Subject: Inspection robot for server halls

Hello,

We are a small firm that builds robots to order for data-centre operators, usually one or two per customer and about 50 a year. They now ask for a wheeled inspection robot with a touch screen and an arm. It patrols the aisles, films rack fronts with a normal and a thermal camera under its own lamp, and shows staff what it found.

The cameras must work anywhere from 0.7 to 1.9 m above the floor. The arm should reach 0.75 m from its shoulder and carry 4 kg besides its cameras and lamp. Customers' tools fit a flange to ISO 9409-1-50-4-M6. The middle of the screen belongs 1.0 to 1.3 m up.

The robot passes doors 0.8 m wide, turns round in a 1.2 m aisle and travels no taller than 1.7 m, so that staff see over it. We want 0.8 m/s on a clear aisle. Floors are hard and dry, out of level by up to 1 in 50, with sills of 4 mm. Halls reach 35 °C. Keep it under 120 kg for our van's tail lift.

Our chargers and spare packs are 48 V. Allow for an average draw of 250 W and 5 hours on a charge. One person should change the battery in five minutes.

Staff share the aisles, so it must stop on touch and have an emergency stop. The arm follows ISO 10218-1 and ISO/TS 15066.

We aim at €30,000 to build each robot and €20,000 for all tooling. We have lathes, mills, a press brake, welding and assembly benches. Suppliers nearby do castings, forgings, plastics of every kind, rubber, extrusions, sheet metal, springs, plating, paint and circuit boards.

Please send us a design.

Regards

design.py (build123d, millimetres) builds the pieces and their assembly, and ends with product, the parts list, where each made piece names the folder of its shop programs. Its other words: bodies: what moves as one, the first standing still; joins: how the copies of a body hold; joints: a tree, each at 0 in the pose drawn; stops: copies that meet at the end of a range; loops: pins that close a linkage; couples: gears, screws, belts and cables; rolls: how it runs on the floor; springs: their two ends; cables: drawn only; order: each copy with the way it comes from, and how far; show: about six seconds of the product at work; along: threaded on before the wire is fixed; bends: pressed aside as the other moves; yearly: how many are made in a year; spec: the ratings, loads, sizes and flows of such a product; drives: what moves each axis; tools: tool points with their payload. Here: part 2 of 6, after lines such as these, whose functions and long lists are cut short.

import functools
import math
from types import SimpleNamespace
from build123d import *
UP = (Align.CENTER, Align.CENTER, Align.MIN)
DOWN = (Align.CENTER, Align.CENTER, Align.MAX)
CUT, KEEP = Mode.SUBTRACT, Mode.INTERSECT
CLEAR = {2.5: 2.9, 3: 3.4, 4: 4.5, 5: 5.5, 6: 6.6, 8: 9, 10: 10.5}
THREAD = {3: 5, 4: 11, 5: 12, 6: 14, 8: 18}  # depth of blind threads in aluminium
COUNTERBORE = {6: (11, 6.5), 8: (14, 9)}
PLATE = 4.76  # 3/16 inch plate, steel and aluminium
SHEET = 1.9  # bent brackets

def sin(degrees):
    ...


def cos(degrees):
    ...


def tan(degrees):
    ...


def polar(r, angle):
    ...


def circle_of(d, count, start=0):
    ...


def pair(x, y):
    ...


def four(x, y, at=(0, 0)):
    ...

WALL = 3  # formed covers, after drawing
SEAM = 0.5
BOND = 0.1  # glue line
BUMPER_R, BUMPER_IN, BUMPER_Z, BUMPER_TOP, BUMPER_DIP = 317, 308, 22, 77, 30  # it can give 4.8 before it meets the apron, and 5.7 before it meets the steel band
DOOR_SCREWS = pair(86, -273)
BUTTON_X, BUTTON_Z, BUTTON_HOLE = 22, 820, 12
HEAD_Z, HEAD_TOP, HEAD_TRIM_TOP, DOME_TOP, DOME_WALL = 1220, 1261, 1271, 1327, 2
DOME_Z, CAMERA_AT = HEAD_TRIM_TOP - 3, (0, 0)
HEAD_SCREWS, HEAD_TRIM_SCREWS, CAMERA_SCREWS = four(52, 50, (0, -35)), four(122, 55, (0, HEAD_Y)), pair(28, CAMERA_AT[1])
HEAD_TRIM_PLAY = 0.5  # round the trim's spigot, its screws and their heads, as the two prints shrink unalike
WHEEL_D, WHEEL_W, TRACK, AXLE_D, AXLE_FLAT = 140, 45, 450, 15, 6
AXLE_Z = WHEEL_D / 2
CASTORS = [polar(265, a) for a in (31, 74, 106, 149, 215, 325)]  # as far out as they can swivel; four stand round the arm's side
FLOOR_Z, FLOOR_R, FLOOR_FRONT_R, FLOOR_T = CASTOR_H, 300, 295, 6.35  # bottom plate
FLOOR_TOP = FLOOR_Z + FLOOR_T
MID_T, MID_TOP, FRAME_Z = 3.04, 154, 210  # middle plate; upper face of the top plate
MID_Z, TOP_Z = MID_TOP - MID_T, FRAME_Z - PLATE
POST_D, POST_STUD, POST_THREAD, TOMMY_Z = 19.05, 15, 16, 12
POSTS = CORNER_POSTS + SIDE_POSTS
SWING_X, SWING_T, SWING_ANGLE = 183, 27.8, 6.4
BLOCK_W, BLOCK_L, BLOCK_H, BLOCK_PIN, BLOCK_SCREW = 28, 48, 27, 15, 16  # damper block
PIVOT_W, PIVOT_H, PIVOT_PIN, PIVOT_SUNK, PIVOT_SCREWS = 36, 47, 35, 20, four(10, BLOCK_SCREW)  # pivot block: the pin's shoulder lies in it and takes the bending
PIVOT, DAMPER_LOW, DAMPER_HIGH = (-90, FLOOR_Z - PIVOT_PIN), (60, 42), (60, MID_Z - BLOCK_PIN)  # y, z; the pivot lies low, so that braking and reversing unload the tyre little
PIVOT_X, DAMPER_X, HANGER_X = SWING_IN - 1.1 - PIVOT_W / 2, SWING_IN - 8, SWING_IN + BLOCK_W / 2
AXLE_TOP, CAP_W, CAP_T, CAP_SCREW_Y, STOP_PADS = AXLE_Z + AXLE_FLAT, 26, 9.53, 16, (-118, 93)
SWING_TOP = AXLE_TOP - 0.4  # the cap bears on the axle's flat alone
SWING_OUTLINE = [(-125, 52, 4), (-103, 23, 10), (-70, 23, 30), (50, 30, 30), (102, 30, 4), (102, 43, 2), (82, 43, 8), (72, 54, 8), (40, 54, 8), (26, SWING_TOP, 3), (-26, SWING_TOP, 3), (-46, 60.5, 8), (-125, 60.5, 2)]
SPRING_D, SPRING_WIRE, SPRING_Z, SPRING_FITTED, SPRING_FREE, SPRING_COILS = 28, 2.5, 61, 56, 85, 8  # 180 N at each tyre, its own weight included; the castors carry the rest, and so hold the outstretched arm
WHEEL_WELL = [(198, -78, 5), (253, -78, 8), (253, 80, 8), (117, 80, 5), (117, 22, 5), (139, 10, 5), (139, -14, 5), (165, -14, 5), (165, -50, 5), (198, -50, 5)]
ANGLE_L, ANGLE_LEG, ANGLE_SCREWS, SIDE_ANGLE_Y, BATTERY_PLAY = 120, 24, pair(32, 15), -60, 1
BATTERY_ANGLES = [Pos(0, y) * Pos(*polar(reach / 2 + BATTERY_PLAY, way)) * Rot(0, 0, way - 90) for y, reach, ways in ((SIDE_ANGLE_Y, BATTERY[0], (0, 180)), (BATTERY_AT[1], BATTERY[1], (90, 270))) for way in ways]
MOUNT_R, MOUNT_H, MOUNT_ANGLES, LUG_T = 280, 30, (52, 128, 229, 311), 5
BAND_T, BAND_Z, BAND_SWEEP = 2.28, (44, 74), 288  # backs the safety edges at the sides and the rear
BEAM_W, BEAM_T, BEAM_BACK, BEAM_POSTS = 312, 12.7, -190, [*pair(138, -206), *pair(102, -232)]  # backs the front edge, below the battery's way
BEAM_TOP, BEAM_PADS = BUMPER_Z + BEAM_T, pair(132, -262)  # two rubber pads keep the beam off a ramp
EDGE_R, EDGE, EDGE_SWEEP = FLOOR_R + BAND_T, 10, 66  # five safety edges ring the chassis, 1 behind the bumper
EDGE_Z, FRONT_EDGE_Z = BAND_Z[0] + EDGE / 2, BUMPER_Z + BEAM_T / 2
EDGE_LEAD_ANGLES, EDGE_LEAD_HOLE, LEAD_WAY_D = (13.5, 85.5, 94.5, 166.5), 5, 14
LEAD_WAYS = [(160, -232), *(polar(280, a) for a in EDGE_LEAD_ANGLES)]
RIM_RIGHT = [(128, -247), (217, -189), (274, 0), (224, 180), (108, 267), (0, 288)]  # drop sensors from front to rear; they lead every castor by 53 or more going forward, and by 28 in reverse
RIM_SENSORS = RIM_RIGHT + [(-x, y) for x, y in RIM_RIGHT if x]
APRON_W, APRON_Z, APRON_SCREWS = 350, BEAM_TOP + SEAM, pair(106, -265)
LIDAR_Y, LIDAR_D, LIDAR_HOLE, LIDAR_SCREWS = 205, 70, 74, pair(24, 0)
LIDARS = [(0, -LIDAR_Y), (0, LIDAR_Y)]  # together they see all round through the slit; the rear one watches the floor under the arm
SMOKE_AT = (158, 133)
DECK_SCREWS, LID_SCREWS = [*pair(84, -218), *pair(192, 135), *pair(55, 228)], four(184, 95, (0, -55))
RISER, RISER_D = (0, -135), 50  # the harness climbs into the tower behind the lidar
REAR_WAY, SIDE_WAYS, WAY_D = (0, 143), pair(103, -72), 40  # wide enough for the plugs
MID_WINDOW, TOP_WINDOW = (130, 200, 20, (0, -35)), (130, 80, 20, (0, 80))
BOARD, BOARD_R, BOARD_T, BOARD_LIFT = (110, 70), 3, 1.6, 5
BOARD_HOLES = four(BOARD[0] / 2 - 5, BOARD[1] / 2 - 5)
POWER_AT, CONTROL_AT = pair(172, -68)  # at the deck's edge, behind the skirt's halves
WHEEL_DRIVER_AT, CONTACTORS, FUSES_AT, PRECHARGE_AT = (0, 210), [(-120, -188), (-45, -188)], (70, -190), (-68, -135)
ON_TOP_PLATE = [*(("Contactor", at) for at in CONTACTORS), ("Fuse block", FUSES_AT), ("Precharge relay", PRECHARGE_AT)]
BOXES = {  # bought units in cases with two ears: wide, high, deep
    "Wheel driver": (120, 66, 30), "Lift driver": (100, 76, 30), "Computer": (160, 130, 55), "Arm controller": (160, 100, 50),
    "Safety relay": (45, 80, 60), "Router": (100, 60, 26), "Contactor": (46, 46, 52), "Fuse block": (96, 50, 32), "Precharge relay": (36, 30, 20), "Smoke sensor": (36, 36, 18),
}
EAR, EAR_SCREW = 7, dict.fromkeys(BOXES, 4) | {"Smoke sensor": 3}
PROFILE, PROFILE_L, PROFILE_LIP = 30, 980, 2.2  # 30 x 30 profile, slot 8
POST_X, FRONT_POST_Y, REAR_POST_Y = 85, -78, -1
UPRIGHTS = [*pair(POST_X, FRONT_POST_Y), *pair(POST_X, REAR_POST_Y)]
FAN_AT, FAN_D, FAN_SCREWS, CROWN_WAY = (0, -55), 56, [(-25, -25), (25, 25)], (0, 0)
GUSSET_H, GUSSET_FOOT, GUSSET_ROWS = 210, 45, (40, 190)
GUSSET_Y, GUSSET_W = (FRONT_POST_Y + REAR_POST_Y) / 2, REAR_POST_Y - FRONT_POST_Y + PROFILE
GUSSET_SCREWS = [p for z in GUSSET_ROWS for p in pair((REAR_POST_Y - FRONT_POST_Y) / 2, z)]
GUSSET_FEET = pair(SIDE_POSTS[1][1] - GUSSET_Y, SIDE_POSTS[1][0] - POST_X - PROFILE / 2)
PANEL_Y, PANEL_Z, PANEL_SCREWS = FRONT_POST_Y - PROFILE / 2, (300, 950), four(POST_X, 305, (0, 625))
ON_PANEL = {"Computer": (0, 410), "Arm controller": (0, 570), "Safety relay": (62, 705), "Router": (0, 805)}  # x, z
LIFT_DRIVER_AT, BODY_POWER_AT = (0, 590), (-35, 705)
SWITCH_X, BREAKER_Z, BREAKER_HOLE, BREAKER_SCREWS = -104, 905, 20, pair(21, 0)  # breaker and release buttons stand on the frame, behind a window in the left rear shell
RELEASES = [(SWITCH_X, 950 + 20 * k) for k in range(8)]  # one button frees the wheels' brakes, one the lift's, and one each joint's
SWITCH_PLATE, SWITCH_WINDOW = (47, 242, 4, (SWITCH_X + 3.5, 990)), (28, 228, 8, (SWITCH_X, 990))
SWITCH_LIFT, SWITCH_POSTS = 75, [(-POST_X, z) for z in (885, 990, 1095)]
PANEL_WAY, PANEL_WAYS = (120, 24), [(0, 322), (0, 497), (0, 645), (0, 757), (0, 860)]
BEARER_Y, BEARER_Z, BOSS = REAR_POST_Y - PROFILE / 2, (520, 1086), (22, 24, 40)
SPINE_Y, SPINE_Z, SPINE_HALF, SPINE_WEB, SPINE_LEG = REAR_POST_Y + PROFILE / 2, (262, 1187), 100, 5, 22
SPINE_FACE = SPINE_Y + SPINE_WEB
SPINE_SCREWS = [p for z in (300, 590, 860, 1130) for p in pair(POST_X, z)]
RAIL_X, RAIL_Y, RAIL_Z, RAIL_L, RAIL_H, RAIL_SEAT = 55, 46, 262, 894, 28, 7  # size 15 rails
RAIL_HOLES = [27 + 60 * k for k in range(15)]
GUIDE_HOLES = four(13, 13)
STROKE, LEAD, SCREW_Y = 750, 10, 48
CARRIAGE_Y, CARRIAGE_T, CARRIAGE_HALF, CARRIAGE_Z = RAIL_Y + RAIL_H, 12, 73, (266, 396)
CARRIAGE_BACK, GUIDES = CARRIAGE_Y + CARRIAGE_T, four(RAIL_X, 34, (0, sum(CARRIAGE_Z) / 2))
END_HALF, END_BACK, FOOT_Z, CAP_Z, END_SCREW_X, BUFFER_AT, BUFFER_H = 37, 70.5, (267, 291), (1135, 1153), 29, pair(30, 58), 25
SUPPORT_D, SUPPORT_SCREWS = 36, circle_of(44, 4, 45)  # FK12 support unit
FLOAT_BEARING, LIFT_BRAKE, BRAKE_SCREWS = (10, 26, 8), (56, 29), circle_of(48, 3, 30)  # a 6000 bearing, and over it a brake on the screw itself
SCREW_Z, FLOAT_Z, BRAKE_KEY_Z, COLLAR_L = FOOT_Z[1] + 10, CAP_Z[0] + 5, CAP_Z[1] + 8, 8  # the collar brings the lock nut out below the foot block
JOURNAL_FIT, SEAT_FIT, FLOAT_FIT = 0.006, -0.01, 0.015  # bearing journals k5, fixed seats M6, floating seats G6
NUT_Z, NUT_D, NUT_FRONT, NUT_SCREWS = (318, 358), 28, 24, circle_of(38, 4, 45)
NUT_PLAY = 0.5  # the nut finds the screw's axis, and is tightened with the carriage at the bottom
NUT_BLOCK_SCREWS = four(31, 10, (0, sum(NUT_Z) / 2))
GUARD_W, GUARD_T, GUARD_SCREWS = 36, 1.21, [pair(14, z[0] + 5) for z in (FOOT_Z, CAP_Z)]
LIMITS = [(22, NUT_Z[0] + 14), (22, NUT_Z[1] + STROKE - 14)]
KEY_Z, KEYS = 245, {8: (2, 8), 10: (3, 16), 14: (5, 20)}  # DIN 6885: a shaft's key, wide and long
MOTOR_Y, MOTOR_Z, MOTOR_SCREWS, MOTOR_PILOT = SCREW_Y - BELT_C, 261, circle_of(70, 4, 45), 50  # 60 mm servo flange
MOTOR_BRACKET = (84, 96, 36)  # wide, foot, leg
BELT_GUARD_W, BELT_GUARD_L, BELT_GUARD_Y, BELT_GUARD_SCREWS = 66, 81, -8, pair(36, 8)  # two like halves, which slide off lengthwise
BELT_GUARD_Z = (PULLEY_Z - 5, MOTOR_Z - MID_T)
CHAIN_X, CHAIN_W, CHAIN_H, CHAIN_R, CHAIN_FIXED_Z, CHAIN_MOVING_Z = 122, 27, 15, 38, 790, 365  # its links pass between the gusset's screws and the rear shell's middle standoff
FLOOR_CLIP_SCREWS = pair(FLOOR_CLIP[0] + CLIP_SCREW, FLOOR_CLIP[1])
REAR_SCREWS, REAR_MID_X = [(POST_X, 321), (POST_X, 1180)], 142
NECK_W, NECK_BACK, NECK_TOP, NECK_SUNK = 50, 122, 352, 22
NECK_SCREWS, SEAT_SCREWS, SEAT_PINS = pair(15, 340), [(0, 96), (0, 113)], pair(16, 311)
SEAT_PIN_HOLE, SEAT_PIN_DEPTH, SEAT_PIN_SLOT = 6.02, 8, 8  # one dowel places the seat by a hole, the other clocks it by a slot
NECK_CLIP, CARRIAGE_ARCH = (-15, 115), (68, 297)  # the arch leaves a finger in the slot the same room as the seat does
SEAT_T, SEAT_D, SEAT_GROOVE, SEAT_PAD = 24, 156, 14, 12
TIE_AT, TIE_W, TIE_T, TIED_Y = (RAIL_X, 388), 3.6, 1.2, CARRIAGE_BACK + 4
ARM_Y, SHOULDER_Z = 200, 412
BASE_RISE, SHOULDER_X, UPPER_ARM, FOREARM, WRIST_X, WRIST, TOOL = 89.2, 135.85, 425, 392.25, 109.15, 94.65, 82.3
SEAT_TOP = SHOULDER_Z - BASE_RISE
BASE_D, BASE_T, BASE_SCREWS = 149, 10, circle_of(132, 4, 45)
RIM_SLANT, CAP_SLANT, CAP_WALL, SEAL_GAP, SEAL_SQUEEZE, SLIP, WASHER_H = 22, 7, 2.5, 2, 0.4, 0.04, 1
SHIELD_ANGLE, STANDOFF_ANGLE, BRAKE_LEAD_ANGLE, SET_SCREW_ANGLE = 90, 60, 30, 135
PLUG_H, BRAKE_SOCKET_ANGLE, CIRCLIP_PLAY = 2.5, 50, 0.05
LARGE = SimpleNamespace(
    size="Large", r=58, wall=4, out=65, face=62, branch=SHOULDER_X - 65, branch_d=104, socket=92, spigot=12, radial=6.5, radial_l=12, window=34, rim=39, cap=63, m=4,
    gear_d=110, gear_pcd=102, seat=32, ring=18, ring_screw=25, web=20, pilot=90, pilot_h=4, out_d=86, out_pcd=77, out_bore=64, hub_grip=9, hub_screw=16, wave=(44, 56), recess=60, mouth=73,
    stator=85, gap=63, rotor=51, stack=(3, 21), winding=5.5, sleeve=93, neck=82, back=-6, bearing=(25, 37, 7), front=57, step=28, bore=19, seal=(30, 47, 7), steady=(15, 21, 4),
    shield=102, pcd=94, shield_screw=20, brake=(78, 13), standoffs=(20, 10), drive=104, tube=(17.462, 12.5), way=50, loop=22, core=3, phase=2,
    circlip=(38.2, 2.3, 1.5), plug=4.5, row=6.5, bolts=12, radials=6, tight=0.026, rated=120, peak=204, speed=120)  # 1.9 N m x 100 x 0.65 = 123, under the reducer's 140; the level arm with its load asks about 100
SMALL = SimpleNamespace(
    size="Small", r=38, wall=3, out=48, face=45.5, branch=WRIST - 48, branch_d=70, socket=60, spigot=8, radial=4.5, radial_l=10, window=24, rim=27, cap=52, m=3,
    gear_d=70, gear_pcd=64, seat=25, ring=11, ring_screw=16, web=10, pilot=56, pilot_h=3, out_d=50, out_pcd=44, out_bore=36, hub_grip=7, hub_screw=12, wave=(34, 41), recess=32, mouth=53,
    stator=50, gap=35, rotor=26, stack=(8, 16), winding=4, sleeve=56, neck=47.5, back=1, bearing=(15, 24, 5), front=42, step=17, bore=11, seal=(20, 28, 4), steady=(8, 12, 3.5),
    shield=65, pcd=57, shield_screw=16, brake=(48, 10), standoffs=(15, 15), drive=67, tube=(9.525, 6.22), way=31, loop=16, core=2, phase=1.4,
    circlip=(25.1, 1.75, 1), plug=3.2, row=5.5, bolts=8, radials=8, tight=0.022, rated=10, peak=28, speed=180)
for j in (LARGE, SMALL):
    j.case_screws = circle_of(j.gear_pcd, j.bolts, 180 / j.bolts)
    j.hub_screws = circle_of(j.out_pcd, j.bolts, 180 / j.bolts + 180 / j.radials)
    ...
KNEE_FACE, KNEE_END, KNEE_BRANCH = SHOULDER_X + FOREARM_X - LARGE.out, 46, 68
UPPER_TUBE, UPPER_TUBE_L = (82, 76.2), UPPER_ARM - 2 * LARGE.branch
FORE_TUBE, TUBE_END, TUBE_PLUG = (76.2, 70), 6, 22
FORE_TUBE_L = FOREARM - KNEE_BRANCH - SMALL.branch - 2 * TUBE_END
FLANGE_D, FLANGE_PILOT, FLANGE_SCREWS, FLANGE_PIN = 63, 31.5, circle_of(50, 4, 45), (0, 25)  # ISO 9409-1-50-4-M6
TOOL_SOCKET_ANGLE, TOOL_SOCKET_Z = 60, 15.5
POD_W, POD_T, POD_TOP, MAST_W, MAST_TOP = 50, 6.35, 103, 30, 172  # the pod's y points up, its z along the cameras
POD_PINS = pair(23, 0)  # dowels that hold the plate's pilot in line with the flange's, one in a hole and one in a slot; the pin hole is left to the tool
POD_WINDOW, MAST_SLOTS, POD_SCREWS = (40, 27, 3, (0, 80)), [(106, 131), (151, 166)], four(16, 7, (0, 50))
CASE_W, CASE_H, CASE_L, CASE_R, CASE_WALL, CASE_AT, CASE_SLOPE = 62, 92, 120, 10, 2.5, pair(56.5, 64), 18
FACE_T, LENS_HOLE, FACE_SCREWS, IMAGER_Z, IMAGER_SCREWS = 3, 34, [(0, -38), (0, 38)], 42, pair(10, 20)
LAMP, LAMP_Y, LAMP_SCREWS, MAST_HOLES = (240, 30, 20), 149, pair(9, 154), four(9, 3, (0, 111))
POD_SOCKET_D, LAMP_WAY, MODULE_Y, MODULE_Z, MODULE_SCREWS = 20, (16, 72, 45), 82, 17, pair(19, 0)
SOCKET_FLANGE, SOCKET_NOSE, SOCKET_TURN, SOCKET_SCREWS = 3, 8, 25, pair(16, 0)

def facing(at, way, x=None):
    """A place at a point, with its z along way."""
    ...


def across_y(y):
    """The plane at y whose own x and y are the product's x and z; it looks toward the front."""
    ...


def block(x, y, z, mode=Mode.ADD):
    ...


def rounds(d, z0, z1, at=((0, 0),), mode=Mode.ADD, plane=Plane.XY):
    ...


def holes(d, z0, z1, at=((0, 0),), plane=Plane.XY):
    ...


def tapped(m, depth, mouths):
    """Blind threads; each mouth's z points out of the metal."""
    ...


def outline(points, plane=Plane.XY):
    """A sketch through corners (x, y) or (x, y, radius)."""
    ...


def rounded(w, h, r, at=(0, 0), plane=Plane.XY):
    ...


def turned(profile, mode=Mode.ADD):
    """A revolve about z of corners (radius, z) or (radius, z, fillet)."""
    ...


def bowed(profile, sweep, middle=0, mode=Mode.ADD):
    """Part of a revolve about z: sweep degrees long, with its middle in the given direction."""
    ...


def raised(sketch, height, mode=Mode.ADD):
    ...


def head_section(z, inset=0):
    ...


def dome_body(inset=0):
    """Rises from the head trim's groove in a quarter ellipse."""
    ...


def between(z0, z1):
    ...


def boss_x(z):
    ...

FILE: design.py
def make_head_trim():
    with BuildPart() as trim:
        loft([head_section(HEAD_TOP), head_section(HEAD_TRIM_TOP)], ruled=True)
        raised(head_section(DOME_Z, 2.2), 5, CUT)  # the dome's seat
        raised(head_section(HEAD_TOP, WALL + HEAD_TRIM_PLAY), -3)  # spigot in the head
        raised(head_section(HEAD_TOP + 4, 2 * WALL), -8, CUT)
        rounds(9, HEAD_TOP, DOME_Z, HEAD_TRIM_SCREWS)
        holes(4, HEAD_TOP, DOME_Z, HEAD_TRIM_SCREWS)
        holes(CLEAR[3], HEAD_TOP, DOME_Z, CAMERA_SCREWS)
        holes(20, HEAD_TOP, DOME_Z, [CAMERA_AT])
    return trim.part


def make_dome():
    with BuildPart() as dome:
        add(dome_body())
        between(DOME_Z + BOND, DOME_TOP + 5)
        add(dome_body(DOME_WALL), mode=CUT)
    return dome.part


# ---------------------------------------------------------------- chassis


def spots(at, points):
    """Points of a unit, seen in the plate that carries it."""
    at = at if isinstance(at, Location) else Pos(*at)
    return [tuple((at * Pos(*p)).position)[:2] for p in points]


def ears(unit):
    return pair(BOXES[unit][0] / 2 + EAR, 0)


DAMPER_SCREWS = four(HANGER_X, BLOCK_SCREW, (0, DAMPER_HIGH[0]))
PIVOT_BLOCK_SCREWS = [p for at in pair(PIVOT_X, PIVOT[0]) for p in spots(at, PIVOT_SCREWS)]
MOUNTS = [polar(MOUNT_R, a) for a in MOUNT_ANGLES]
LIDAR_FEET = [p for at in LIDARS for p in spots(at, LIDAR_SCREWS)]


def make_bottom_plate():
    threads = {4: APRON_SCREWS + spots(WHEEL_DRIVER_AT, ears("Wheel driver")) + [p for at in BATTERY_ANGLES for p in spots(at, ANGLE_SCREWS)], 5: FLOOR_CLIP_SCREWS, 12: RIM_SENSORS}
    with BuildPart() as plate:
        rounds(2 * FLOOR_R, 0, FLOOR_T)
        bowed([(FLOOR_FRONT_R, 0), (EDGE_R, 0), (EDGE_R, FLOOR_T), (FLOOR_FRONT_R, FLOOR_T)], 360 - BAND_SWEEP, 270, CUT)  # room for apron and door
        for side in (-1, 1):
            raised(outline([(side * x, y, r) for x, y, r in WHEEL_WELL]), FLOOR_T, CUT)
        for d, at in (*threads.items(), (CLEAR[10], CASTORS), (CLEAR[8], POSTS + BEAM_POSTS), (CLEAR[6], PIVOT_BLOCK_SCREWS + MOUNTS), (LEAD_WAY_D, LEAD_WAYS)):
            holes(d, 0, FLOOR_T, at)
    return plate.part


def make_bumper_band():
    low, top = BAND_Z
    with BuildPart() as band:
        bowed([(FLOOR_R, low), (EDGE_R, low), (EDGE_R, top), (FLOOR_R, top)], BAND_SWEEP, 90)
        for a in EDGE_LEAD_ANGLES:
            holes(EDGE_LEAD_HOLE, FLOOR_R - 1, EDGE_R + 1, [(0, EDGE_Z)], Plane.YZ.rotated((0, 0, a)))
    return band.part


def make_bumper_beam():
    with BuildPart() as beam:
        rounds(2 * EDGE_R, 0, BEAM_T)
        block((-BEAM_W / 2, BEAM_W / 2), (-BUMPER_R, BEAM_BACK), (0, BEAM_T), KEEP)
        fillet(beam.edges().filter_by(Axis.Z), 3)
        holes(8, 0, BEAM_T, BEAM_POSTS)
        holes(20, 0, BEAM_T, pair(*RIM_RIGHT[0]))  # the front drop sensors look through
    return beam.part


BEAM_SPACER = FLOOR_Z - BEAM_TOP


def make_beam_spacer():
    with BuildPart() as spacer:
        turned([(CLEAR[8] / 2, 0), *post_profile(BEAM_SPACER), (CLEAR[8] / 2, BEAM_SPACER)])
    return spacer.part


def make_middle_plate():
    half = [(94, -279, 5), (94, -205, 20), (231, -108, 6), (231, -30, 4), (200, -30, 4), (200, 160, 20), (70, 238, 20)]
    threads = spots(POWER_AT, BOARD_HOLES) + spots(CONTROL_AT, BOARD_HOLES) + DECK_SCREWS + DOOR_SCREWS + spots(SMOKE_AT, ears("Smoke sensor"))
    with BuildPart() as plate:
        raised(outline(half + [(-x, y, r) for x, y, r in half[::-1]]), MID_T)
        raised(rounded(*MID_WINDOW), MID_T, CUT)
        for d, at in ((3, threads), (CLEAR[8], POSTS), (CLEAR[6], DAMPER_SCREWS), (CLEAR[3], LIDAR_FEET), (WAY_D, [REAR_WAY, *SIDE_WAYS])):
            holes(d, 0, MID_T, at)
    return plate.part


def gusset_place(side):
    return Pos(side * (POST_X + PROFILE / 2), GUSSET_Y, FRAME_Z) * Rot(0, 0, -90 * side)


def make_top_plate():
    feet = [p for side in (-1, 1) for p in spots(gusset_place(side), GUSSET_FEET) if p[1] < GUSSET_Y]
    with BuildPart() as plate:
        raised(rounded(400, 390, 60, (0, -30)), PLATE)
        raised(rounded(*TOP_WINDOW), PLATE, CUT)
        for d, at in ((4, LID_SCREWS + [p for unit, at in ON_TOP_PLATE for p in spots(at, ears(unit))]), (CLEAR[8], POSTS + UPRIGHTS + feet), (RISER_D, [RISER])):
            holes(d, 0, PLATE, at)
    return plate.part


LOWER_POST, UPPER_POST = MID_Z - FLOOR_TOP, TOP_Z - MID_TOP


def post_profile(length, stud=0):
    r = POST_D / 2
    foot = [(3, -stud), (4, 1 - stud), (4, -2.5), (3.1, -2.5), (3.1, 0)] if stud else []
    return [*foot, (r - 0.5, 0), (r, 0.5), (r, length - 0.5), (r - 0.5, length)]


def make_lower_post():
    with BuildPart() as post:
        turned([(0, 0), *post_profile(LOWER_POST), (0, LOWER_POST)])
        tapped(8, POST_THREAD, [Rot(180, 0, 0), Pos(0, 0, LOWER_POST)])
    return post.part


def make_upper_post():
    with BuildPart() as post:
        turned([(0, -POST_STUD), *post_profile(UPPER_POST, POST_STUD), (0, UPPER_POST)])
        tapped(8, POST_THREAD, [Pos(0, 0, UPPER_POST)])
        holes(CLEAR[5], -POST_D, POST_D, [(0, TOMMY_Z)], Plane.XZ)  # for a tommy bar
    return post.part


def make_pivot_block():
    """Hangs under the bottom plate at z = 0; its pin enters from +x."""
    with BuildPart() as hanger:
        block((-PIVOT_W / 2, PIVOT_W / 2), (-BLOCK_L / 2, BLOCK_L / 2), (-PIVOT_H, 0))
        fillet(hanger.edges().filter_by(Axis.X), 2)
        tapped(6, THREAD[6], [Pos(*at) for at in PIVOT_SCREWS])
        holes(8, -PIVOT_W, PIVOT_W, [(0, -PIVOT_PIN)], Plane.YZ)
        holes(10, PIVOT_W / 2 - PIVOT_SUNK, PIVOT_W, [(0, -PIVOT_PIN)], Plane.YZ)
        chamfer(hanger.faces().sort_by(Axis.X)[-1].inner_wires()[0].edges(), 0.4)
    return hanger.part


def make_damper_block():
    """Hangs under a plate at z = 0; its pin runs along x."""
    with BuildPart() as hanger:
        block((-BLOCK_W / 2, BLOCK_W / 2), (-BLOCK_L / 2, BLOCK_L / 2), (-BLOCK_H, 0))
        fillet(hanger.edges().filter_by(Axis.Z), 2)
        tapped(6, THREAD[6], [Pos(0, y) for y in (-BLOCK_SCREW, BLOCK_SCREW)])
        holes(8, -BLOCK_W, BLOCK_W, [(0, -BLOCK_PIN)], Plane.YZ)
    return hanger.part


def make_swing_arm():
    """Its x and y are the product's y and z."""
    with BuildPart() as arm:
        raised(outline(SWING_OUTLINE), SWING_T)
        raised(rounded(AXLE_D, 40, AXLE_D, (0, AXLE_Z - AXLE_D / 2 + 20)), SWING_T, CUT)
        holes(12, 0, SWING_T, [PIVOT])
        holes(8, 0, SWING_T, [DAMPER_LOW])
        tapped(6, THREAD[6], [facing((x, SWING_TOP, SWING_T / 2), (0, 1, 0)) for x in (-CAP_SCREW_Y, CAP_SCREW_Y)])
    return arm.part


def make_axle_cap():
    with BuildPart() as cap:
        raised(rounded(CAP_W, 2 * CAP_SCREW_Y + 18, 3), CAP_T)
        holes(CLEAR[6], 0, CAP_T, [(0, -CAP_SCREW_Y), (0, CAP_SCREW_Y)])
    return cap.part


def make_wheel_spring():
    with BuildPart() as spring:
        rounds(SPRING_D, 0, SPRING_FITTED)
        holes(SPRING_D - 2 * SPRING_WIRE, 0, SPRING_FITTED)
    return spring.part


def angle(wide, foot, leg, t):
    """A bent angle along x: its foot lies on z = 0 toward +y, its leg stands at y = 0."""
    extrude(outline([(0, 0, 2 * t), (foot, 0), (foot, t), (t, t, t), (t, leg), (0, leg)], Plane.YZ), wide / 2, both=True)


def make_battery_angle():
    with BuildPart() as guide:
        angle(ANGLE_L, ANGLE_LEG, ANGLE_LEG, SHEET)
        holes(CLEAR[4], 0, SHEET, ANGLE_SCREWS)
    return guide.part


def make_power_module():
    with BuildPart() as board:
        raised(rounded(*BOARD, BOARD_R), BOARD_T)
        holes(3.2, 0, BOARD_T, BOARD_HOLES)
    return board.part


def make_chassis_controller():
    with BuildPart() as board:
        raised(rounded(*BOARD, BOARD_R), BOARD_T)
        holes(3.2, 0, BOARD_T, BOARD_HOLES)
    return board.part


# ---------------------------------------------------------------- frame and lift; upright plates have the product's x and z as their x and y


def profile_corners():
    h = PROFILE / 2
    slot = [(4, h), (4, h - PROFILE_LIP), (8.2, h - PROFILE_LIP), (8.2, 10), (4.2, 6)]
    side = [(h - 1, h), *slot, *((-x, y) for x, y in slot[::-1]), (1 - h, h)]
    return [(round(x * cos(a) - y * sin(a), 3), round(x * sin(a) + y * cos(a), 3)) for a in (0, 90, 180, 270) for x, y in side]


def make_upright():
    with BuildPart() as upright:
        raised(outline(profile_corners()), PROFILE_L)
        holes(6.8, 0, PROFILE_L)
        holes(8, 0, THREAD[8])
        holes(8, PROFILE_L - THREAD[8], PROFILE_L)
    return upright.part


GUSSET_WINDOW = (47, 130, 15, (0, 115))


def make_gusset():
    with BuildPart() as gusset:
        angle(GUSSET_W, GUSSET_FOOT, GUSSET_H, MID_T)
        holes(CLEAR[8], 0, MID_T, GUSSET_FEET)
        holes(CLEAR[5], -MID_T, 0, GUSSET_SCREWS, Plane.XZ)
        extrude(rounded(*GUSSET_WINDOW, Plane.XZ), -MID_T, mode=CUT)
    return gusset.part


def make_crown():
    with BuildPart() as crown:
        raised(rounded(204, 124, 8, (0, -34)), PLATE)
        for d, at in ((CLEAR[8], UPRIGHTS), (4, HEAD_SCREWS + spots(FAN_AT, FAN_SCREWS)), (FAN_D, [FAN_AT]), (WAY_D, [CROWN_WAY])):
            holes(d, 0, PLATE, at)
    return crown.part


def make_equipment_panel():
    screws = [p for unit, at in (*ON_PANEL.items(), ("Lift driver", LIFT_DRIVER_AT)) for p in spots(at, ears(unit))]
    with BuildPart() as panel:
        raised(rounded(2 * POST_X + PROFILE, PANEL_Z[1] - PANEL_Z[0], 8, (0, sum(PANEL_Z) / 2)), PLATE)
        for at in PANEL_WAYS:
            raised(rounded(*PANEL_WAY, 12, at), PLATE, CUT)
        for d, at in ((CLEAR[5], PANEL_SCREWS), (4, screws), (3, spots(BODY_POWER_AT, BOARD_HOLES))):
            holes(d, 0, PLATE, at)
    return panel.part


def make_switch_plate():
    with BuildPart() as plate:
        raised(rounded(*SWITCH_PLATE), SHEET)
        for d, at in ((BREAKER_HOLE, [(SWITCH_X, BREAKER_Z)]), (BUTTON_HOLE + BOND, RELEASES), (CLEAR[4], SWITCH_POSTS + [(SWITCH_X, BREAKER_Z + up) for up, _ in BREAKER_SCREWS])):
            holes(d, 0, SHEET, at)
    return plate.part


def bearer(z, threads=()):
    raised(rounded(2 * boss_x(z) + 16, 30, 5), PLATE)
    holes(CLEAR[5], 0, PLATE, pair(POST_X, 0))
    holes(CLEAR[4], 0, PLATE, pair(boss_x(z), 0))
    if threads:
        holes(4, 0, PLATE, threads)


def make_lower_bearer():
    with BuildPart() as bar:
        bearer(BEARER_Z[0], pair(REAR_MID_X, 0))
    return bar.part


def make_upper_bearer():
    with BuildPart() as bar:
        bearer(BEARER_Z[1])
    return bar.part


def spine_section(top=RAIL_Y):
    """Outline and hollows of the lift's extrusion."""
    a, b = RAIL_X - SPINE_LEG / 2, RAIL_X + SPINE_LEG / 2
    half = [(SPINE_HALF, SPINE_Y), (SPINE_HALF, SPINE_FACE), (b, SPINE_FACE), (b, top), (a, top), (a, SPINE_FACE)]
    hollow = [(a + 4, SPINE_FACE), (b - 4, SPINE_FACE), (b - 4, RAIL_Y - RAIL_SEAT), (a + 4, RAIL_Y - RAIL_SEAT)]
    return half + [(-x, y) for x, y in half[::-1]], [hollow, [(-x, y) for x, y in hollow[::-1]]]


END_SCREWS = [pair(END_SCREW_X, sum(z) / 2) for z in (FOOT_Z, CAP_Z)]
CHAIN_SCREWS = [(0, -5), (0, 5)]
CHAIN_FIXED = (POST_X, CHAIN_FIXED_Z)
SPINE_THREADS = {12: LIMITS, 4: [p for x, z in REAR_SCREWS for p in pair(x, z)] + spots(CHAIN_FIXED, CHAIN_SCREWS) + SWITCH_POSTS}


def make_lift_backbone():
    rim, hollows = spine_section()
    with BuildPart() as spine:
        for corners, mode in ((rim, Mode.ADD), *((h, CUT) for h in hollows)):
            raised(outline(corners, Plane.XY.offset(SPINE_Z[0])), SPINE_Z[1] - SPINE_Z[0], mode)
        holes(4, 0, RAIL_SEAT, [p for z in RAIL_HOLES for p in pair(RAIL_X, RAIL_Z + z)], across_y(RAIL_Y))
        for d, at in ((CLEAR[5], SPINE_SCREWS), (CLEAR[6], sum(END_SCREWS, [])), *SPINE_THREADS.items()):
            holes(d, 0, SPINE_WEB, at, across_y(SPINE_FACE))
    return spine.part


def screw_block(front, back, z, bore, relief=()):
    half = [(END_HALF, front, 2), (END_HALF, back, 2), *relief]
    raised(outline(half + [(-x, y, r) for x, y, r in half[::-1]], Plane.XY.offset(z[0])), z[1] - z[0])
    holes(bore, *z, [(0, SCREW_Y)])
    chamfer(edges().filter_by(GeomType.CIRCLE).filter_by(lambda e: e.radius > 10), 0.4)


def make_foot_block():
    with BuildPart() as foot:
        screw_block(SPINE_FACE, END_BACK, FOOT_Z, SUPPORT_D)
        tapped(4, THREAD[4], [Pos(x, y, FOOT_Z[1]) for x, y in BUFFER_AT + spots((0, SCREW_Y), SUPPORT_SCREWS)])
        tapped(6, THREAD[6], [facing((x, SPINE_FACE, z), (0, -1, 0)) for x, z in END_SCREWS[0]])
        tapped(3, THREAD[3], [facing((x, END_BACK, z), (0, 1, 0)) for x, z in GUARD_SCREWS[0]])
    return foot.part


def make_top_block():
    with BuildPart() as top:
        screw_block(SPINE_FACE, END_BACK, CAP_Z, FLOAT_BEARING[1] - 4)
        holes(FLOAT_BEARING[1] + FLOAT_FIT, FLOAT_Z - 1, CAP_Z[1], [(0, SCREW_Y)])
        chamfer(top.faces().sort_by(Axis.Z)[-1].inner_wires()[0].edges(), 0.4)
        tapped(3, 8, [Pos(x, y, CAP_Z[1]) for x, y in spots((0, SCREW_Y), BRAKE_SCREWS)])
        tapped(4, THREAD[4], [facing((x, y, CAP_Z[0]), (0, 0, -1)) for x, y in BUFFER_AT])
        tapped(6, THREAD[6], [facing((x, SPINE_FACE, z), (0, -1, 0)) for x, z in END_SCREWS[1]])
        tapped(3, THREAD[3], [facing((x, END_BACK, z), (0, 1, 0)) for x, z in GUARD_SCREWS[1]])
    return top.part


def make_nut_block():
    with BuildPart() as holder:
        screw_block(NUT_FRONT, CARRIAGE_Y, NUT_Z, NUT_D + NUT_PLAY, [(GUARD_W / 2 + 7, CARRIAGE_Y, 1), (GUARD_W / 2 + 1, END_BACK - 0.7, 8)])  # the screw guard passes behind it
        tapped(5, THREAD[5], [Pos(x, y, NUT_Z[1]) for x, y in spots((0, SCREW_Y), NUT_SCREWS)])
        tapped(6, THREAD[6], [facing((x, CARRIAGE_Y, z), (0, 1, 0)) for x, z in NUT_BLOCK_SCREWS])
    return holder.part


def make_screw_guard():
    with BuildPart() as guard:
        raised(rounded(GUARD_W, CAP_Z[1] - FOOT_Z[0], 2, (0, (CAP_Z[1] + FOOT_Z[0]) / 2)), GUARD_T)
        holes(CLEAR[3], 0, GUARD_T, sum(GUARD_SCREWS, []))
    return guard.part

def make_carriage():
    (wide, arch), (low, top) = CARRIAGE_ARCH, CARRIAGE_Z
    half = [(wide / 2, arch, 8), (wide / 2, low, 4), (CARRIAGE_HALF, low, 4), (CARRIAGE_HALF, top, 4)]
    with BuildPart() as carriage:
        raised(outline(half + [(-x, y, r) for x, y, r in half[::-1]]), -CARRIAGE_T)
        for d, at in ((CLEAR[4], [TIE_AT, *(p for at in GUIDES for p in spots(at, GUIDE_HOLES))]), (CLEAR[6], NUT_BLOCK_SCREWS), (8, NECK_SCREWS), (6, SEAT_PINS)):
            holes(d, -CARRIAGE_T, 0, at)
        holes(COUNTERBORE[6][0], -CARRIAGE_T, COUNTERBORE[6][1] - CARRIAGE_T, NUT_BLOCK_SCREWS)
        tapped(4, THREAD[4], [facing((CARRIAGE_HALF, CHAIN_MOVING_Z + v, -CARRIAGE_T / 2), (1, 0, 0)) for _, v in CHAIN_SCREWS])
    return carriage.part


def motor_slots():
    """Width and middle of the slots, 4 longer than wide, in which the motor slides to tension the belt."""
    return [(MOTOR_PILOT + 0.5, (0, SPINE_Y - MOTOR_Y)), *((CLEAR[5], p) for p in spots((0, SPINE_Y - MOTOR_Y), MOTOR_SCREWS))]


MOTOR_BRACKET_SCREWS = [(x, z - MOTOR_Z + MID_T) for x, z in END_SCREWS[0]]


def make_motor_bracket():
    with BuildPart() as bracket:
        angle(*MOTOR_BRACKET, MID_T)
        for w, at in motor_slots():
            raised(rounded(w, w + 4, w, at), MID_T, CUT)
        holes(CLEAR[6], -MID_T, 0, MOTOR_BRACKET_SCREWS, Plane.XZ)
        holes(CLEAR[3], 0, MID_T, four(*BELT_GUARD_SCREWS[1], (0, SPINE_Y - BELT_GUARD_Y)))
    return bracket.part


def make_belt_guard():
    (low, top), wall = BELT_GUARD_Z, 2
    with BuildPart() as guard:
        for inset, mode in ((0, Mode.ADD), (wall, CUT)):
            raised(rounded(BELT_GUARD_W - 2 * inset, 2 * (BELT_GUARD_L - inset), 12 - inset, plane=Plane.XY.offset(low + inset)), top - low, mode)
        split(bisect_by=across_y(SEAM / 2), keep=Keep.BOTTOM)
        rounds(9, low, top, BELT_GUARD_SCREWS)
        holes(4, top - 8, top, BELT_GUARD_SCREWS)
    return guard.part


def make_neck():
    with BuildPart() as neck:
        block((-NECK_W / 2, NECK_W / 2), (CARRIAGE_BACK, NECK_BACK), (SEAT_TOP, NECK_TOP))
        fillet(neck.edges().filter_by(Axis.Y).group_by(Axis.Z)[-1], 6)
        holes(CLEAR[8], 0, 40, NECK_SCREWS, across_y(NECK_BACK))
        holes(COUNTERBORE[8][0], 0, NECK_SUNK, NECK_SCREWS, across_y(NECK_BACK))
        holes(CLEAR[8], SEAT_TOP, NECK_TOP, SEAT_SCREWS)
        holes(COUNTERBORE[8][0], NECK_TOP - COUNTERBORE[8][1], NECK_TOP, SEAT_SCREWS)
        holes(5, NECK_SCREWS[0][1], NECK_TOP, [NECK_CLIP])  # for the clip of the pod's lead
    return neck.part


def seat_groove():
    """The way of the arm's cable."""
    return rounded(SEAT_D / 2 + 2 * SEAT_GROOVE, SEAT_GROOVE, SEAT_GROOVE, (SEAT_D / 4 + SEAT_GROOVE / 2, ARM_Y))


SEAT_HOLE_AT, SEAT_SLOT_AT = [(x, z - SEAT_TOP) for x, z in SEAT_PINS]


def seat_slot():
    return rounded(SEAT_PIN_SLOT, SEAT_PIN_HOLE, SEAT_PIN_HOLE, SEAT_SLOT_AT, across_y(CARRIAGE_BACK))


def seat_outline():
    r, w = SEAT_D / 2, NECK_W / 2
    half = [(w, CARRIAGE_BACK), (w, ARM_Y + w - r * math.sqrt(2), 12), (r, ARM_Y - r * tan(22.5), r - 6), (r, ARM_Y + r, r - 2)]
    return outline(half + [(-p[0], *p[1:]) for p in half[::-1]])


def make_arm_seat():
    with BuildPart() as seat:
        raised(seat_outline(), -SEAT_T)
        raised(seat_groove(), -SEAT_GROOVE, CUT)
        holes(8, -SEAT_T, 0, spots((0, ARM_Y), BASE_SCREWS) + SEAT_SCREWS)
        holes(SEAT_PIN_HOLE, -SEAT_PIN_DEPTH, 0, [SEAT_HOLE_AT], across_y(CARRIAGE_BACK))
        extrude(seat_slot(), -SEAT_PIN_DEPTH, mode=CUT)
    return seat.part


# ---------------------------------------------------------------- arm; a socket's place lies in its mouth, with z pointing in


def radial_places(j, socket, d):
    return [socket * Rot(0, 0, (k + 0.5) * 360 / j.radials) * Pos(d / 2, 0, j.radial) * Rot(0, 90, 0) for k in range(j.radials)]


def sunk_d(m):
    return 2.24 * m + 0.6


def socket_screws(j, socket):
    with Locations(*radial_places(j, socket, j.branch_d + 2)):
        CounterSinkHole(CLEAR[j.m] / 2, sunk_d(j.m) / 2 + 1, (j.branch_d - j.socket) / 2 + 2, 90)


def spigot_threads(j, socket, through=False):
    mouths = radial_places(j, socket, j.socket)
    if through:
        with Locations(*mouths):
            Cylinder(j.m / 2, 12, align=DOWN, mode=CUT)
    else:
        tapped(j.m, j.m + 3.5, mouths)


def socket_bore(j, socket):
    """Bore with a lead-in of 0.5."""
    with Locations(socket):
        Cylinder(j.socket / 2, j.spigot + 0.5, align=UP, mode=CUT)
        Cone(j.socket / 2 + 0.5, j.socket / 2, 0.5, align=UP, mode=CUT)


def branch_socket(length):
    return facing((length, 0, 0), (-1, 0, 0), (0, 0, 1))


def slanted(depth, angle):
    return Plane((0, 0, -depth), z_dir=(sin(angle), 0, cos(angle)))


def housing_form(j, stock=0):
    """The casting's outside and its three hollows (front, rear, branch), with stock on the faces that are machined."""
    low, web, inner = -j.cap - 20, j.seat - j.web, j.r - j.wall
    with BuildPart(mode=Mode.PRIVATE) as outside:
        with Locations(Pos(0, 0, low) * Rot(0, 0, 180)):
            Cylinder(j.r, j.end + stock - low, align=UP)
        split(bisect_by=slanted(j.rim, RIM_SLANT), keep=Keep.TOP)
        with BuildPart():
            rounds(j.branch_d, 0, j.branch + stock, plane=Plane.YZ)
            holes(2 * inner, low, j.out)
    with BuildPart(mode=Mode.PRIVATE) as front:
        steps = [(j.gear_d + 0.6, j.out, j.seat + stock), (j.pilot, j.seat + stock, j.seat - j.pilot_h - 0.3 + stock), (j.stator + 0.05, j.seat - j.pilot_h - 0.3 + stock, j.stack[0] + stock), (j.neck, j.stack[0] + stock, j.back - stock)]
        turned([(0, j.out), *(p for d, a, b in steps for p in ((d / 2 - stock, a), (d / 2 - stock, b))), (0, j.back - stock)])
    with BuildPart(mode=Mode.PRIVATE) as rear:
        turned([(0, low), (inner, low), (inner, web, 0.8), (j.sleeve / 2, web, 1.5), (j.sleeve / 2, j.back - stock), (0, j.back - stock)])
        for a in range(SHIELD_ANGLE, 360, 120):  # ribs that carry the end shield's screws
            with Locations(Rot(0, 0, a) * Pos((j.sleeve / 2 + j.r) / 2 - 1, 0, j.back - stock)):
                Box(j.r - j.sleeve / 2 + 2, 2 * j.m, j.out, align=UP, mode=CUT)
    with BuildPart(mode=Mode.PRIVATE) as side:
        rounds(j.socket - 3, 0, j.branch + 5, plane=Plane.YZ)
        holes(2 * j.r - 1, low, j.out)
        rounds(j.window, j.sleeve / 2 + 2, j.branch, plane=Plane.YZ)
    return outside.part, front.part, rear.part, side.part


def joint_housing(j):
    outside, *hollows = housing_form(j)
    with BuildPart() as housing:
        add(outside)
        for hollow in hollows:
            add(hollow, mode=CUT)
        socket_bore(j, branch_socket(j.branch))
        socket_screws(j, branch_socket(j.branch))
        tapped(j.m, 2 * j.m + 0.5, [Pos(x, y, j.seat) for x, y in j.case_screws])
        tapped(j.m, 2 * j.m + 0.5, [facing((x, y, j.back), (0, 0, -1)) for x, y in circle_of(j.pcd, 3, SHIELD_ANGLE)])
    return housing.part


def hub_profile(j):
    """Outside and bore, each from the reducer's side to the spigot's end."""
    pilot, spigot, end, seat = j.out_bore / 2 - SLIP / 2, j.socket / 2 - SLIP / 2, j.out + j.spigot, (j.bearing[1] + FLOAT_FIT) / 2
    return ([(pilot - 0.5, j.front), (pilot, j.front + 0.5), (pilot, j.face), (j.r, j.face), (j.r, j.out - 1), (j.r - 1, j.out), (spigot, j.out), (spigot, end - 0.5), (spigot - 0.5, end)],
            [(seat + 0.4, j.front), (seat, j.front + 0.4), (seat, j.floor), (j.steady[0] / 2, j.floor), (j.steady[0] / 2, j.mouth), (j.recess / 2, j.mouth), (j.recess / 2, end)])


def ring(outside, bore):
    turned(outside + bore[::-1])


def output_hub(j):
    with BuildPart() as hub:
        ring(*hub_profile(j))
        holes(CLEAR[j.m], j.face, j.out + j.spigot, j.hub_screws)
        holes(2 * j.m, j.face + j.hub_grip, j.out + j.spigot, j.hub_screws)
        spigot_threads(j, Pos(0, 0, j.out))
    return hub.part


def shaft_seats(j):
    """Radii under the bonded encoder ring, the pressed brake hub, the bearings, the bonded rotor, the seal's lip and the pressed wave generator."""
    return [d / 2 for d in (j.bearing[0] - 1 - SLIP, j.bearing[0] - 1 + j.tight, j.bearing[0] + JOURNAL_FIT, j.rotor - SLIP, j.seal[0], j.step + j.tight)]


def shaft_profile(j):
    tip, tail, journal, seat, land, wave = shaft_seats(j)
    step, collar, low, top = j.step / 2, j.rotor / 2 + 1.5, j.tail, j.front + j.bearing[2]
    steady, deep = (j.steady[1] + FLOAT_FIT) / 2, low + j.steady[2] + 0.5
    return ([(tip - 0.3, low), (tip, low + 0.3), (tip, low + 3), (tail, low + 3), (tail, j.rear - 0.5), (journal, j.rear), (journal, j.back - 1),
             (step, j.back - 1), (step, j.stack[0] - 2), (seat - 0.5, j.stack[0] - 2), (seat, j.stack[0] - 1.5), (seat, j.stack[1] + 2), (collar, j.stack[1] + 2), (collar, j.stack[1] + 4),
             (land, j.stack[1] + 4), (land, j.wave[0] - 1), (land - 0.4, j.wave[0]), (wave, j.wave[0]), (wave, j.front - 0.3), (wave - 0.3, j.front), (journal, j.front), (journal, top - 0.3), (journal - 0.3, top)],
            [(steady + 0.3, low), (steady, low + 0.3), (steady, deep), (j.bore / 2, deep), (j.bore / 2, top)])


def rotor_shaft(j):
    with BuildPart() as shaft:
        ring(*shaft_profile(j))
    return shaft.part


def shield_profile(j):
    seat, pilot, r, nose = (j.bearing[1] + SEAT_FIT) / 2, j.neck / 2 - SLIP / 2, j.shield / 2, j.back + 3.5
    return ([(r - 0.5, j.shield_z), (r, j.shield_z + 0.5), (r, j.back), (pilot, j.back), (pilot, j.back + 1.6), (pilot - 0.4, j.back + 2), (seat + 4, j.back + 2), (seat + 4, nose)],
            [(seat - 2, j.shield_z), (seat - 2, j.rear), (seat, j.rear), (seat, nose - 0.5), (seat + 0.5, nose)])


def circlip_groove(j):
    """Diameter and flanks. Between shoulder and circlip the rear bearing takes the wave generator's thrust both ways."""
    face = j.rear + j.bearing[2]
    return j.circlip[0], face - CIRCLIP_PLAY, face + j.circlip[2] + CIRCLIP_PLAY


NOTCH_W = 11


def shield_notch(j):
    """Opens the stator's chamber for the phase leads; the bus passes in its outer end."""
    return rounded(40, NOTCH_W, NOTCH_W, (j.leads[0] + 16, 0), Plane.XY.offset(j.shield_z))


def end_shield(j):
    with BuildPart() as shield:
        ring(*shield_profile(j))
        holes(*circlip_groove(j))
        holes(CLEAR[j.m], j.shield_z, j.back, circle_of(j.pcd, 3, SHIELD_ANGLE))
        holes(3, j.shield_z, j.back, circle_of(j.pcd, 3, STANDOFF_ANGLE))
        raised(shield_notch(j), 20, CUT)
    return shield.part


def cable_tube_profile(j):
    """One shoulder stops in the hub; the other sets the steady bearing, and with it the encoder's reading gap."""
    (r, bore), journal, spigot, shoulder = (d / 2 for d in j.tube), (j.steady[0] - FLOAT_FIT) / 2, (j.steady[0] - SLIP) / 2, j.tail + j.steady[2]
    return ([(journal - 0.3, j.tube_z), (journal, j.tube_z + 0.3), (journal, shoulder), (r, shoulder), (r, j.floor), (spigot, j.floor), (spigot, j.mouth - 0.3), (spigot - 0.3, j.mouth)],
            [(bore, j.tube_z), (bore, j.mouth)])


def cable_tube(j):
    with BuildPart() as tube:
        ring(*cable_tube_profile(j))
    return tube.part


def cap_body(j, inset):
    with BuildPart(mode=Mode.PRIVATE) as body:
        rounds(2 * (j.r - inset), -j.cap - 20, inset)
        split(bisect_by=slanted(j.cap - inset, CAP_SLANT), keep=Keep.TOP)
        fillet(body.faces().filter_by(GeomType.PLANE).sort_by(Axis.Z)[0].edges(), 6 - inset)
    return body.part


def joint_cap(j):
    screws = circle_of(j.pcd, 3, STANDOFF_ANGLE)
    with BuildPart() as room:
        add(cap_body(j, CAP_WALL))
        holes(10, -j.cap - 20, j.boss_z, screws)
    with BuildPart() as cap:
        add(cap_body(j, 0))
        split(bisect_by=slanted(j.rim + 0.2, RIM_SLANT), keep=Keep.BOTTOM)
        add(room.part, mode=CUT)
        holes(CLEAR[3], -j.cap - 20, j.boss_z, screws)
        holes(6.4, -j.cap - 20, j.boss_z - 3, screws)
    return cap.part


def make_large_housing():
    return joint_housing(LARGE)


def make_small_housing():
    return joint_housing(SMALL)


def make_large_hub():
    return output_hub(LARGE)


def make_small_hub():
    return output_hub(SMALL)


def make_large_rotor_shaft():
    return rotor_shaft(LARGE)


def make_small_rotor_shaft():
    return rotor_shaft(SMALL)


def make_large_end_shield():
    return end_shield(LARGE)


def make_small_end_shield():
    return end_shield(SMALL)


def make_large_cable_tube():
    return cable_tube(LARGE)


def make_small_cable_tube():
    return cable_tube(SMALL)


def make_large_cap():
    return joint_cap(LARGE)


def make_small_cap():
    return joint_cap(SMALL)


BASE_H = BASE_RISE - LARGE.out
BASE_SOCKET = facing((0, 0, BASE_H), (0, 0, -1), (0, 1, 0))


def base_profile():
    r, socket, floor = LARGE.branch_d / 2, LARGE.socket / 2, BASE_H - LARGE.spigot - 0.5
    return ([(BASE_D / 2, 0), (BASE_D / 2, BASE_T - 1), (BASE_D / 2 - 1, BASE_T), (r, BASE_T), (r, BASE_H)], [(30, 0), (30, floor), (socket, floor), (socket, BASE_H - 0.5), (socket + 0.5, BASE_H)])


def make_arm_base():
    with BuildPart() as base:
        ring(*base_profile())
        holes(CLEAR[8], 0, BASE_T, BASE_SCREWS)
        socket_screws(LARGE, BASE_SOCKET)
    return base.part


def upper_tube_profile():
    j, r = LARGE, UPPER_TUBE[0] / 2
    spigot = j.socket / 2 - SLIP / 2
    end = [(spigot - 0.5, -j.spigot), (spigot, 0.5 - j.spigot), (spigot, 0), (j.branch_d / 2 - 2, 0), (j.branch_d / 2 - 2, 2), (r + 2, 2), (r, 6)]
    return end + [(x, UPPER_TUBE_L - z) for x, z in end[::-1]], [(UPPER_TUBE[1] / 2, -j.spigot), (UPPER_TUBE[1] / 2, UPPER_TUBE_L + j.spigot)]


def make_upper_arm_tube():
    with BuildPart() as tube:
        ring(*upper_tube_profile())
        for socket in (Rot(180, 0, 0), Pos(0, 0, UPPER_TUBE_L)):
            spigot_threads(LARGE, socket, through=True)
    return tube.part


KNEE_SOCKETS = [(LARGE, Pos(0, 0, -KNEE_FACE)), (SMALL, branch_socket(KNEE_BRANCH))]


def knee_form(stock=0):
    """The casting's outside and its two hollows (barrel, branch)."""
    r, bore = LARGE.branch_d / 2, LARGE.socket / 2 - 1.5
    with BuildPart(mode=Mode.PRIVATE) as barrel:
        turned([(0, -KNEE_FACE - stock), (r, -KNEE_FACE - stock), (r, 16 - KNEE_FACE), (r - 7, KNEE_END, 10), (0, KNEE_END)])
    with BuildPart(mode=Mode.PRIVATE) as outside:
        add(barrel.part.rotate(Axis.Z, 180))
        rounds(SMALL.branch_d, 0, KNEE_BRANCH + stock, plane=Plane.YZ)
    with BuildPart(mode=Mode.PRIVATE) as room:
        turned([(0, -KNEE_FACE - 5), (bore, -KNEE_FACE - 5), (bore, 0), (r - 11, KNEE_END - 4, 6), (0, KNEE_END - 4)])
    with BuildPart(mode=Mode.PRIVATE) as side:
        rounds(SMALL.socket - 3, 0, KNEE_BRANCH + 5, plane=Plane.YZ)
    return outside.part, room.part.rotate(Axis.Z, 180), side.part


def make_forearm_knee():
    outside, *hollows = knee_form()
    with BuildPart() as knee:
        add(outside)
        for hollow in hollows:
            add(hollow, mode=CUT)
        for j, socket in KNEE_SOCKETS:
            socket_bore(j, socket)
            socket_screws(j, socket)
    return knee.part


def make_forearm_tube():
    with BuildPart() as tube:
        rounds(FORE_TUBE[0], 0, FORE_TUBE_L)
        holes(FORE_TUBE[1], 0, FORE_TUBE_L)
    return tube.part


def tube_end_profile():
    j, plug, low = SMALL, FORE_TUBE[1] / 2 - BOND / 2, -TUBE_END - TUBE_PLUG
    spigot = j.socket / 2 - SLIP / 2
    return ([(plug - 0.5, low), (plug, low + 0.5), (plug, -TUBE_END), (FORE_TUBE[0] / 2, -TUBE_END), (FORE_TUBE[0] / 2, -3), (j.branch_d / 2, 0), (spigot, 0), (spigot, j.spigot - 0.5), (spigot - 0.5, j.spigot)],
            [(32, low), (32, -TUBE_END), (24, -TUBE_END), (24, j.spigot)])


def make_tube_end():
    with BuildPart() as end:
        ring(*tube_end_profile())
        spigot_threads(SMALL, Location(), through=True)
    return end.part


FLANGE_L, FLANGE_T, FLANGE_FLOOR = TOOL - SMALL.out, 12, 3  # the floor closes the wrist behind the pilot
TOOL_SOCKET = Rot(0, 0, TOOL_SOCKET_ANGLE) * facing((SMALL.branch_d / 2, 0, TOOL_SOCKET_Z), (1, 0, 0))


def flange_profile():
    j = SMALL
    return ([(j.branch_d / 2, 0), (j.branch_d / 2, FLANGE_L - 8), (j.branch_d / 2 - 1.5, FLANGE_L - 6.5), (FLANGE_D / 2, FLANGE_L - 6.5), (FLANGE_D / 2, FLANGE_L - 0.5), (FLANGE_D / 2 - 0.5, FLANGE_L)],
            [(j.socket / 2 + 0.5, 0), (j.socket / 2, 0.5), (j.socket / 2, FLANGE_L - FLANGE_T), (0, FLANGE_L - FLANGE_T), (0, FLANGE_L - FLANGE_T + FLANGE_FLOOR), (FLANGE_PILOT / 2, FLANGE_L - FLANGE_T + FLANGE_FLOOR), (FLANGE_PILOT / 2, FLANGE_L)])


def make_tool_flange():
    with BuildPart() as flange:
        ring(*flange_profile())
        holes(6, FLANGE_L - FLANGE_T, FLANGE_L, [*FLANGE_SCREWS, FLANGE_PIN, *POD_PINS])
        holes(8, -8, 0, plane=Plane(TOOL_SOCKET))
        socket_screws(SMALL, Location())
    return flange.part


# ---------------------------------------------------------------- pod


def make_pod_plate():
    half = [(POD_W / 2, -FLANGE_D / 2, 8), (POD_W / 2, POD_TOP, 2), (MAST_W / 2, POD_TOP, 2.5), (MAST_W / 2, MAST_TOP, 2)]
    with BuildPart() as plate:
        raised(outline(half + [(-x, y, r) for x, y, r in half[::-1]]), POD_T)
        rounds(FLANGE_D + 2, 0, POD_T)
        raised(rounded(*POD_WINDOW), POD_T, CUT)
        for y0, y1 in MAST_SLOTS:
            raised(rounded(6.5, y1 - y0, 4, (0, (y0 + y1) / 2)), POD_T, CUT)
        raised(rounded(SEAT_PIN_SLOT, SEAT_PIN_HOLE, SEAT_PIN_HOLE, POD_PINS[1]), POD_T, CUT)
        for d, at in ((FLANGE_PILOT, [(0, 0)]), (CLEAR[6], FLANGE_SCREWS), (6, [FLANGE_PIN]), (SEAT_PIN_HOLE, POD_PINS[:1]), (CLEAR[3], POD_SCREWS + LAMP_SCREWS + MAST_HOLES)):
            holes(d, 0, POD_T, at)
    return plate.part


POD_SOCKET = Pos(*POD_WINDOW[3], POD_T) * Rot(0, 0, SOCKET_TURN) * Rot(180, 0, 0)


def case_body(at, inset):
    low = at[1] - CASE_H / 2
    with BuildPart(mode=Mode.PRIVATE) as body:
        raised(rounded(CASE_W - 2 * inset, CASE_H - 2 * inset, CASE_R - inset, at, Plane.XY.offset(POD_T + inset)), CASE_L - POD_T)
        split(bisect_by=Plane((0, low + CASE_SLOPE, POD_T), z_dir=(0, 1, 1)).offset(inset), keep=Keep.TOP)
    return body.part


def make_pod_housing():
    bodies = [[case_body(at, inset) for at in CASE_AT] for inset in (0, CASE_WALL)]
    with BuildPart() as pod:
        add(bodies[0])
        block((-30, 30), (36, 100), (POD_T, 70))  # the bridge between the two cases
        add(bodies[1], mode=CUT)
        block((-32, 32), (64, 100 - CASE_WALL), (POD_T + 8, 70 - CASE_WALL), CUT)
        block((-23, 23), (36 + CASE_WALL, 70), (POD_T + 12, 70 - CASE_WALL), CUT)
        holes(POD_SOCKET_D, 0, 20, [POD_WINDOW[3]])
        holes(4, POD_T, POD_T + 8, POD_SCREWS + spots(POD_SOCKET, SOCKET_SCREWS))
        holes(6, 0, 20, [LAMP_WAY[:2]])  # the lamp's lead passes through the bridge
        holes(6, -5, 5, [LAMP_WAY[::2]], across_y(100))
        for x, y in CASE_AT:
            low = y - CASE_H / 2
            block((x - 15, x + 15), (low + 1, y - 14.5), (IMAGER_Z + 12, IMAGER_Z + 28))  # the imager's pedestal
            holes(CLEAR[3], -CASE_H / 2, 0, spots((x, IMAGER_Z), IMAGER_SCREWS), across_y(low))
            holes(6.4, 18.5 - CASE_H / 2, 0, spots((x, IMAGER_Z), IMAGER_SCREWS), across_y(low))
            rounds(7, POD_T + 1, MODULE_Z, spots((x, MODULE_Y), MODULE_SCREWS))
            holes(2.3, MODULE_Z - 8, MODULE_Z, spots((x, MODULE_Y), MODULE_SCREWS))
            rounds(12, CASE_L - 14, CASE_L, spots((x, y), FACE_SCREWS))
            holes(2.3, CASE_L - 12, CASE_L, spots((x, y), FACE_SCREWS))
    return pod.part


def make_pod_face():
    with BuildPart() as face:
        raised(rounded(CASE_W, CASE_H, CASE_R), FACE_T)
        holes(LENS_HOLE, 0, FACE_T)
        holes(CLEAR[3], 0, FACE_T, FACE_SCREWS)
    return face.part


# ---------------------------------------------------------------- standard parts

CAP_HEAD = {3: (5.5, 2.5), 4: (7, 3), 5: (8.5, 4), 6: (10, 5), 8: (13, 6)}  # head, key
BUTTON_HEAD = {3: (5.7, 2), 4: (7.6, 2.5), 5: (9.5, 3), 6: (10.5, 4)}


def hexagon(flats, z0, z1, mode=Mode.ADD):
    raised(outline(circle_of(flats / cos(30), 6), Plane.XY.offset(z0)), z1 - z0, mode)


def shank(m, length):
    return [(0, -length), (0.39 * m, -length), (m / 2, 0.11 * m - length)]


def make_cap_screw(m, length):
    head, key = CAP_HEAD[m]
    with BuildPart() as screw:
        turned([*shank(m, length), (m / 2, 0), (head / 2, 0), (head / 2, 0.9 * m), (0.45 * head, m), (0, m)])
        hexagon(key, 0.45 * m, m, CUT)
    return screw.part


def make_button_screw(m, length):
    head, key = BUTTON_HEAD[m]
    with BuildPart() as screw:
        turned([*shank(m, length), (m / 2, 0), (head / 2, 0), (head / 2, 0.08 * m), (0.45 * head, 0.22 * m), (0.22 * head, 0.55 * m), (0, 0.55 * m)])
        hexagon(key, 0.22 * m, m, CUT)
    return screw.part


def make_countersunk_screw(m, length):
    with BuildPart() as screw:
        turned([*shank(m, length), (m / 2, -0.62 * m), (1.12 * m, 0), (0, 0)])
        hexagon(BUTTON_HEAD[m][1], -0.44 * m, 0, CUT)
    return screw.part


def make_tapping_screw(d, length):
    with BuildPart() as screw:
        turned([(0, -length), (0.3, -length), (d / 2, 0.8 * d - length), (d / 2, 0), (0.95 * d, 0), (0.95 * d, 0.48 * d), (0.62 * d, 0.83 * d), (0, 0.83 * d)])
        for x, y in ((1.4, 0.35), (0.35, 1.4)):
            block((-x, x), (-y, y), (0.4 * d, d), CUT)
    return screw.part


def make_hexagon_screw(m, length):
    with BuildPart() as screw:
        turned([*shank(m, length), (m / 2, 0), (0, 0)])
        hexagon(CAP_HEAD[m][0], 0, 2 * m / 3)
    return screw.part


def make_thumb_screw():
    with BuildPart() as screw:
        turned([*shank(4, 8), (2, 0), (4, 0), (4, 6), (8, 6, 0.4), (8, 9.5, 0.4), (0, 9.5)])
    return screw.part


def make_nylon_insert_nut(m):
    flats, high, over_all = {5: (8, 4.7, 6.2), 8: (13, 6.8, 9.2), 10: (16, 8.4, 11.4)}[m]
    with BuildPart() as nut:
        hexagon(flats, 0, high)
        turned([(0, high), (0.47 * flats, high), (0.4 * flats, over_all), (0, over_all)])
        holes(m, 0, over_all)
    return nut.part


def key_seat(shaft, z):
    """The floor of a shaft's keyway, on its -x side."""
    return facing((0.6 * KEYS[shaft][0] - shaft / 2, 0, z), (-1, 0, 0), (0, 0, 1))


def keyway(shaft, z):
    wide, long = KEYS[shaft]
    extrude(rounded(long, wide, wide, plane=Plane(key_seat(shaft, z))), wide, mode=CUT)


def make_key(wide, long):
    with BuildPart() as key:
        raised(rounded(long, wide, wide), wide)
        chamfer(key.faces().filter_by(Plane.XY).edges(), (wide + 1) / 20)
    return key.part
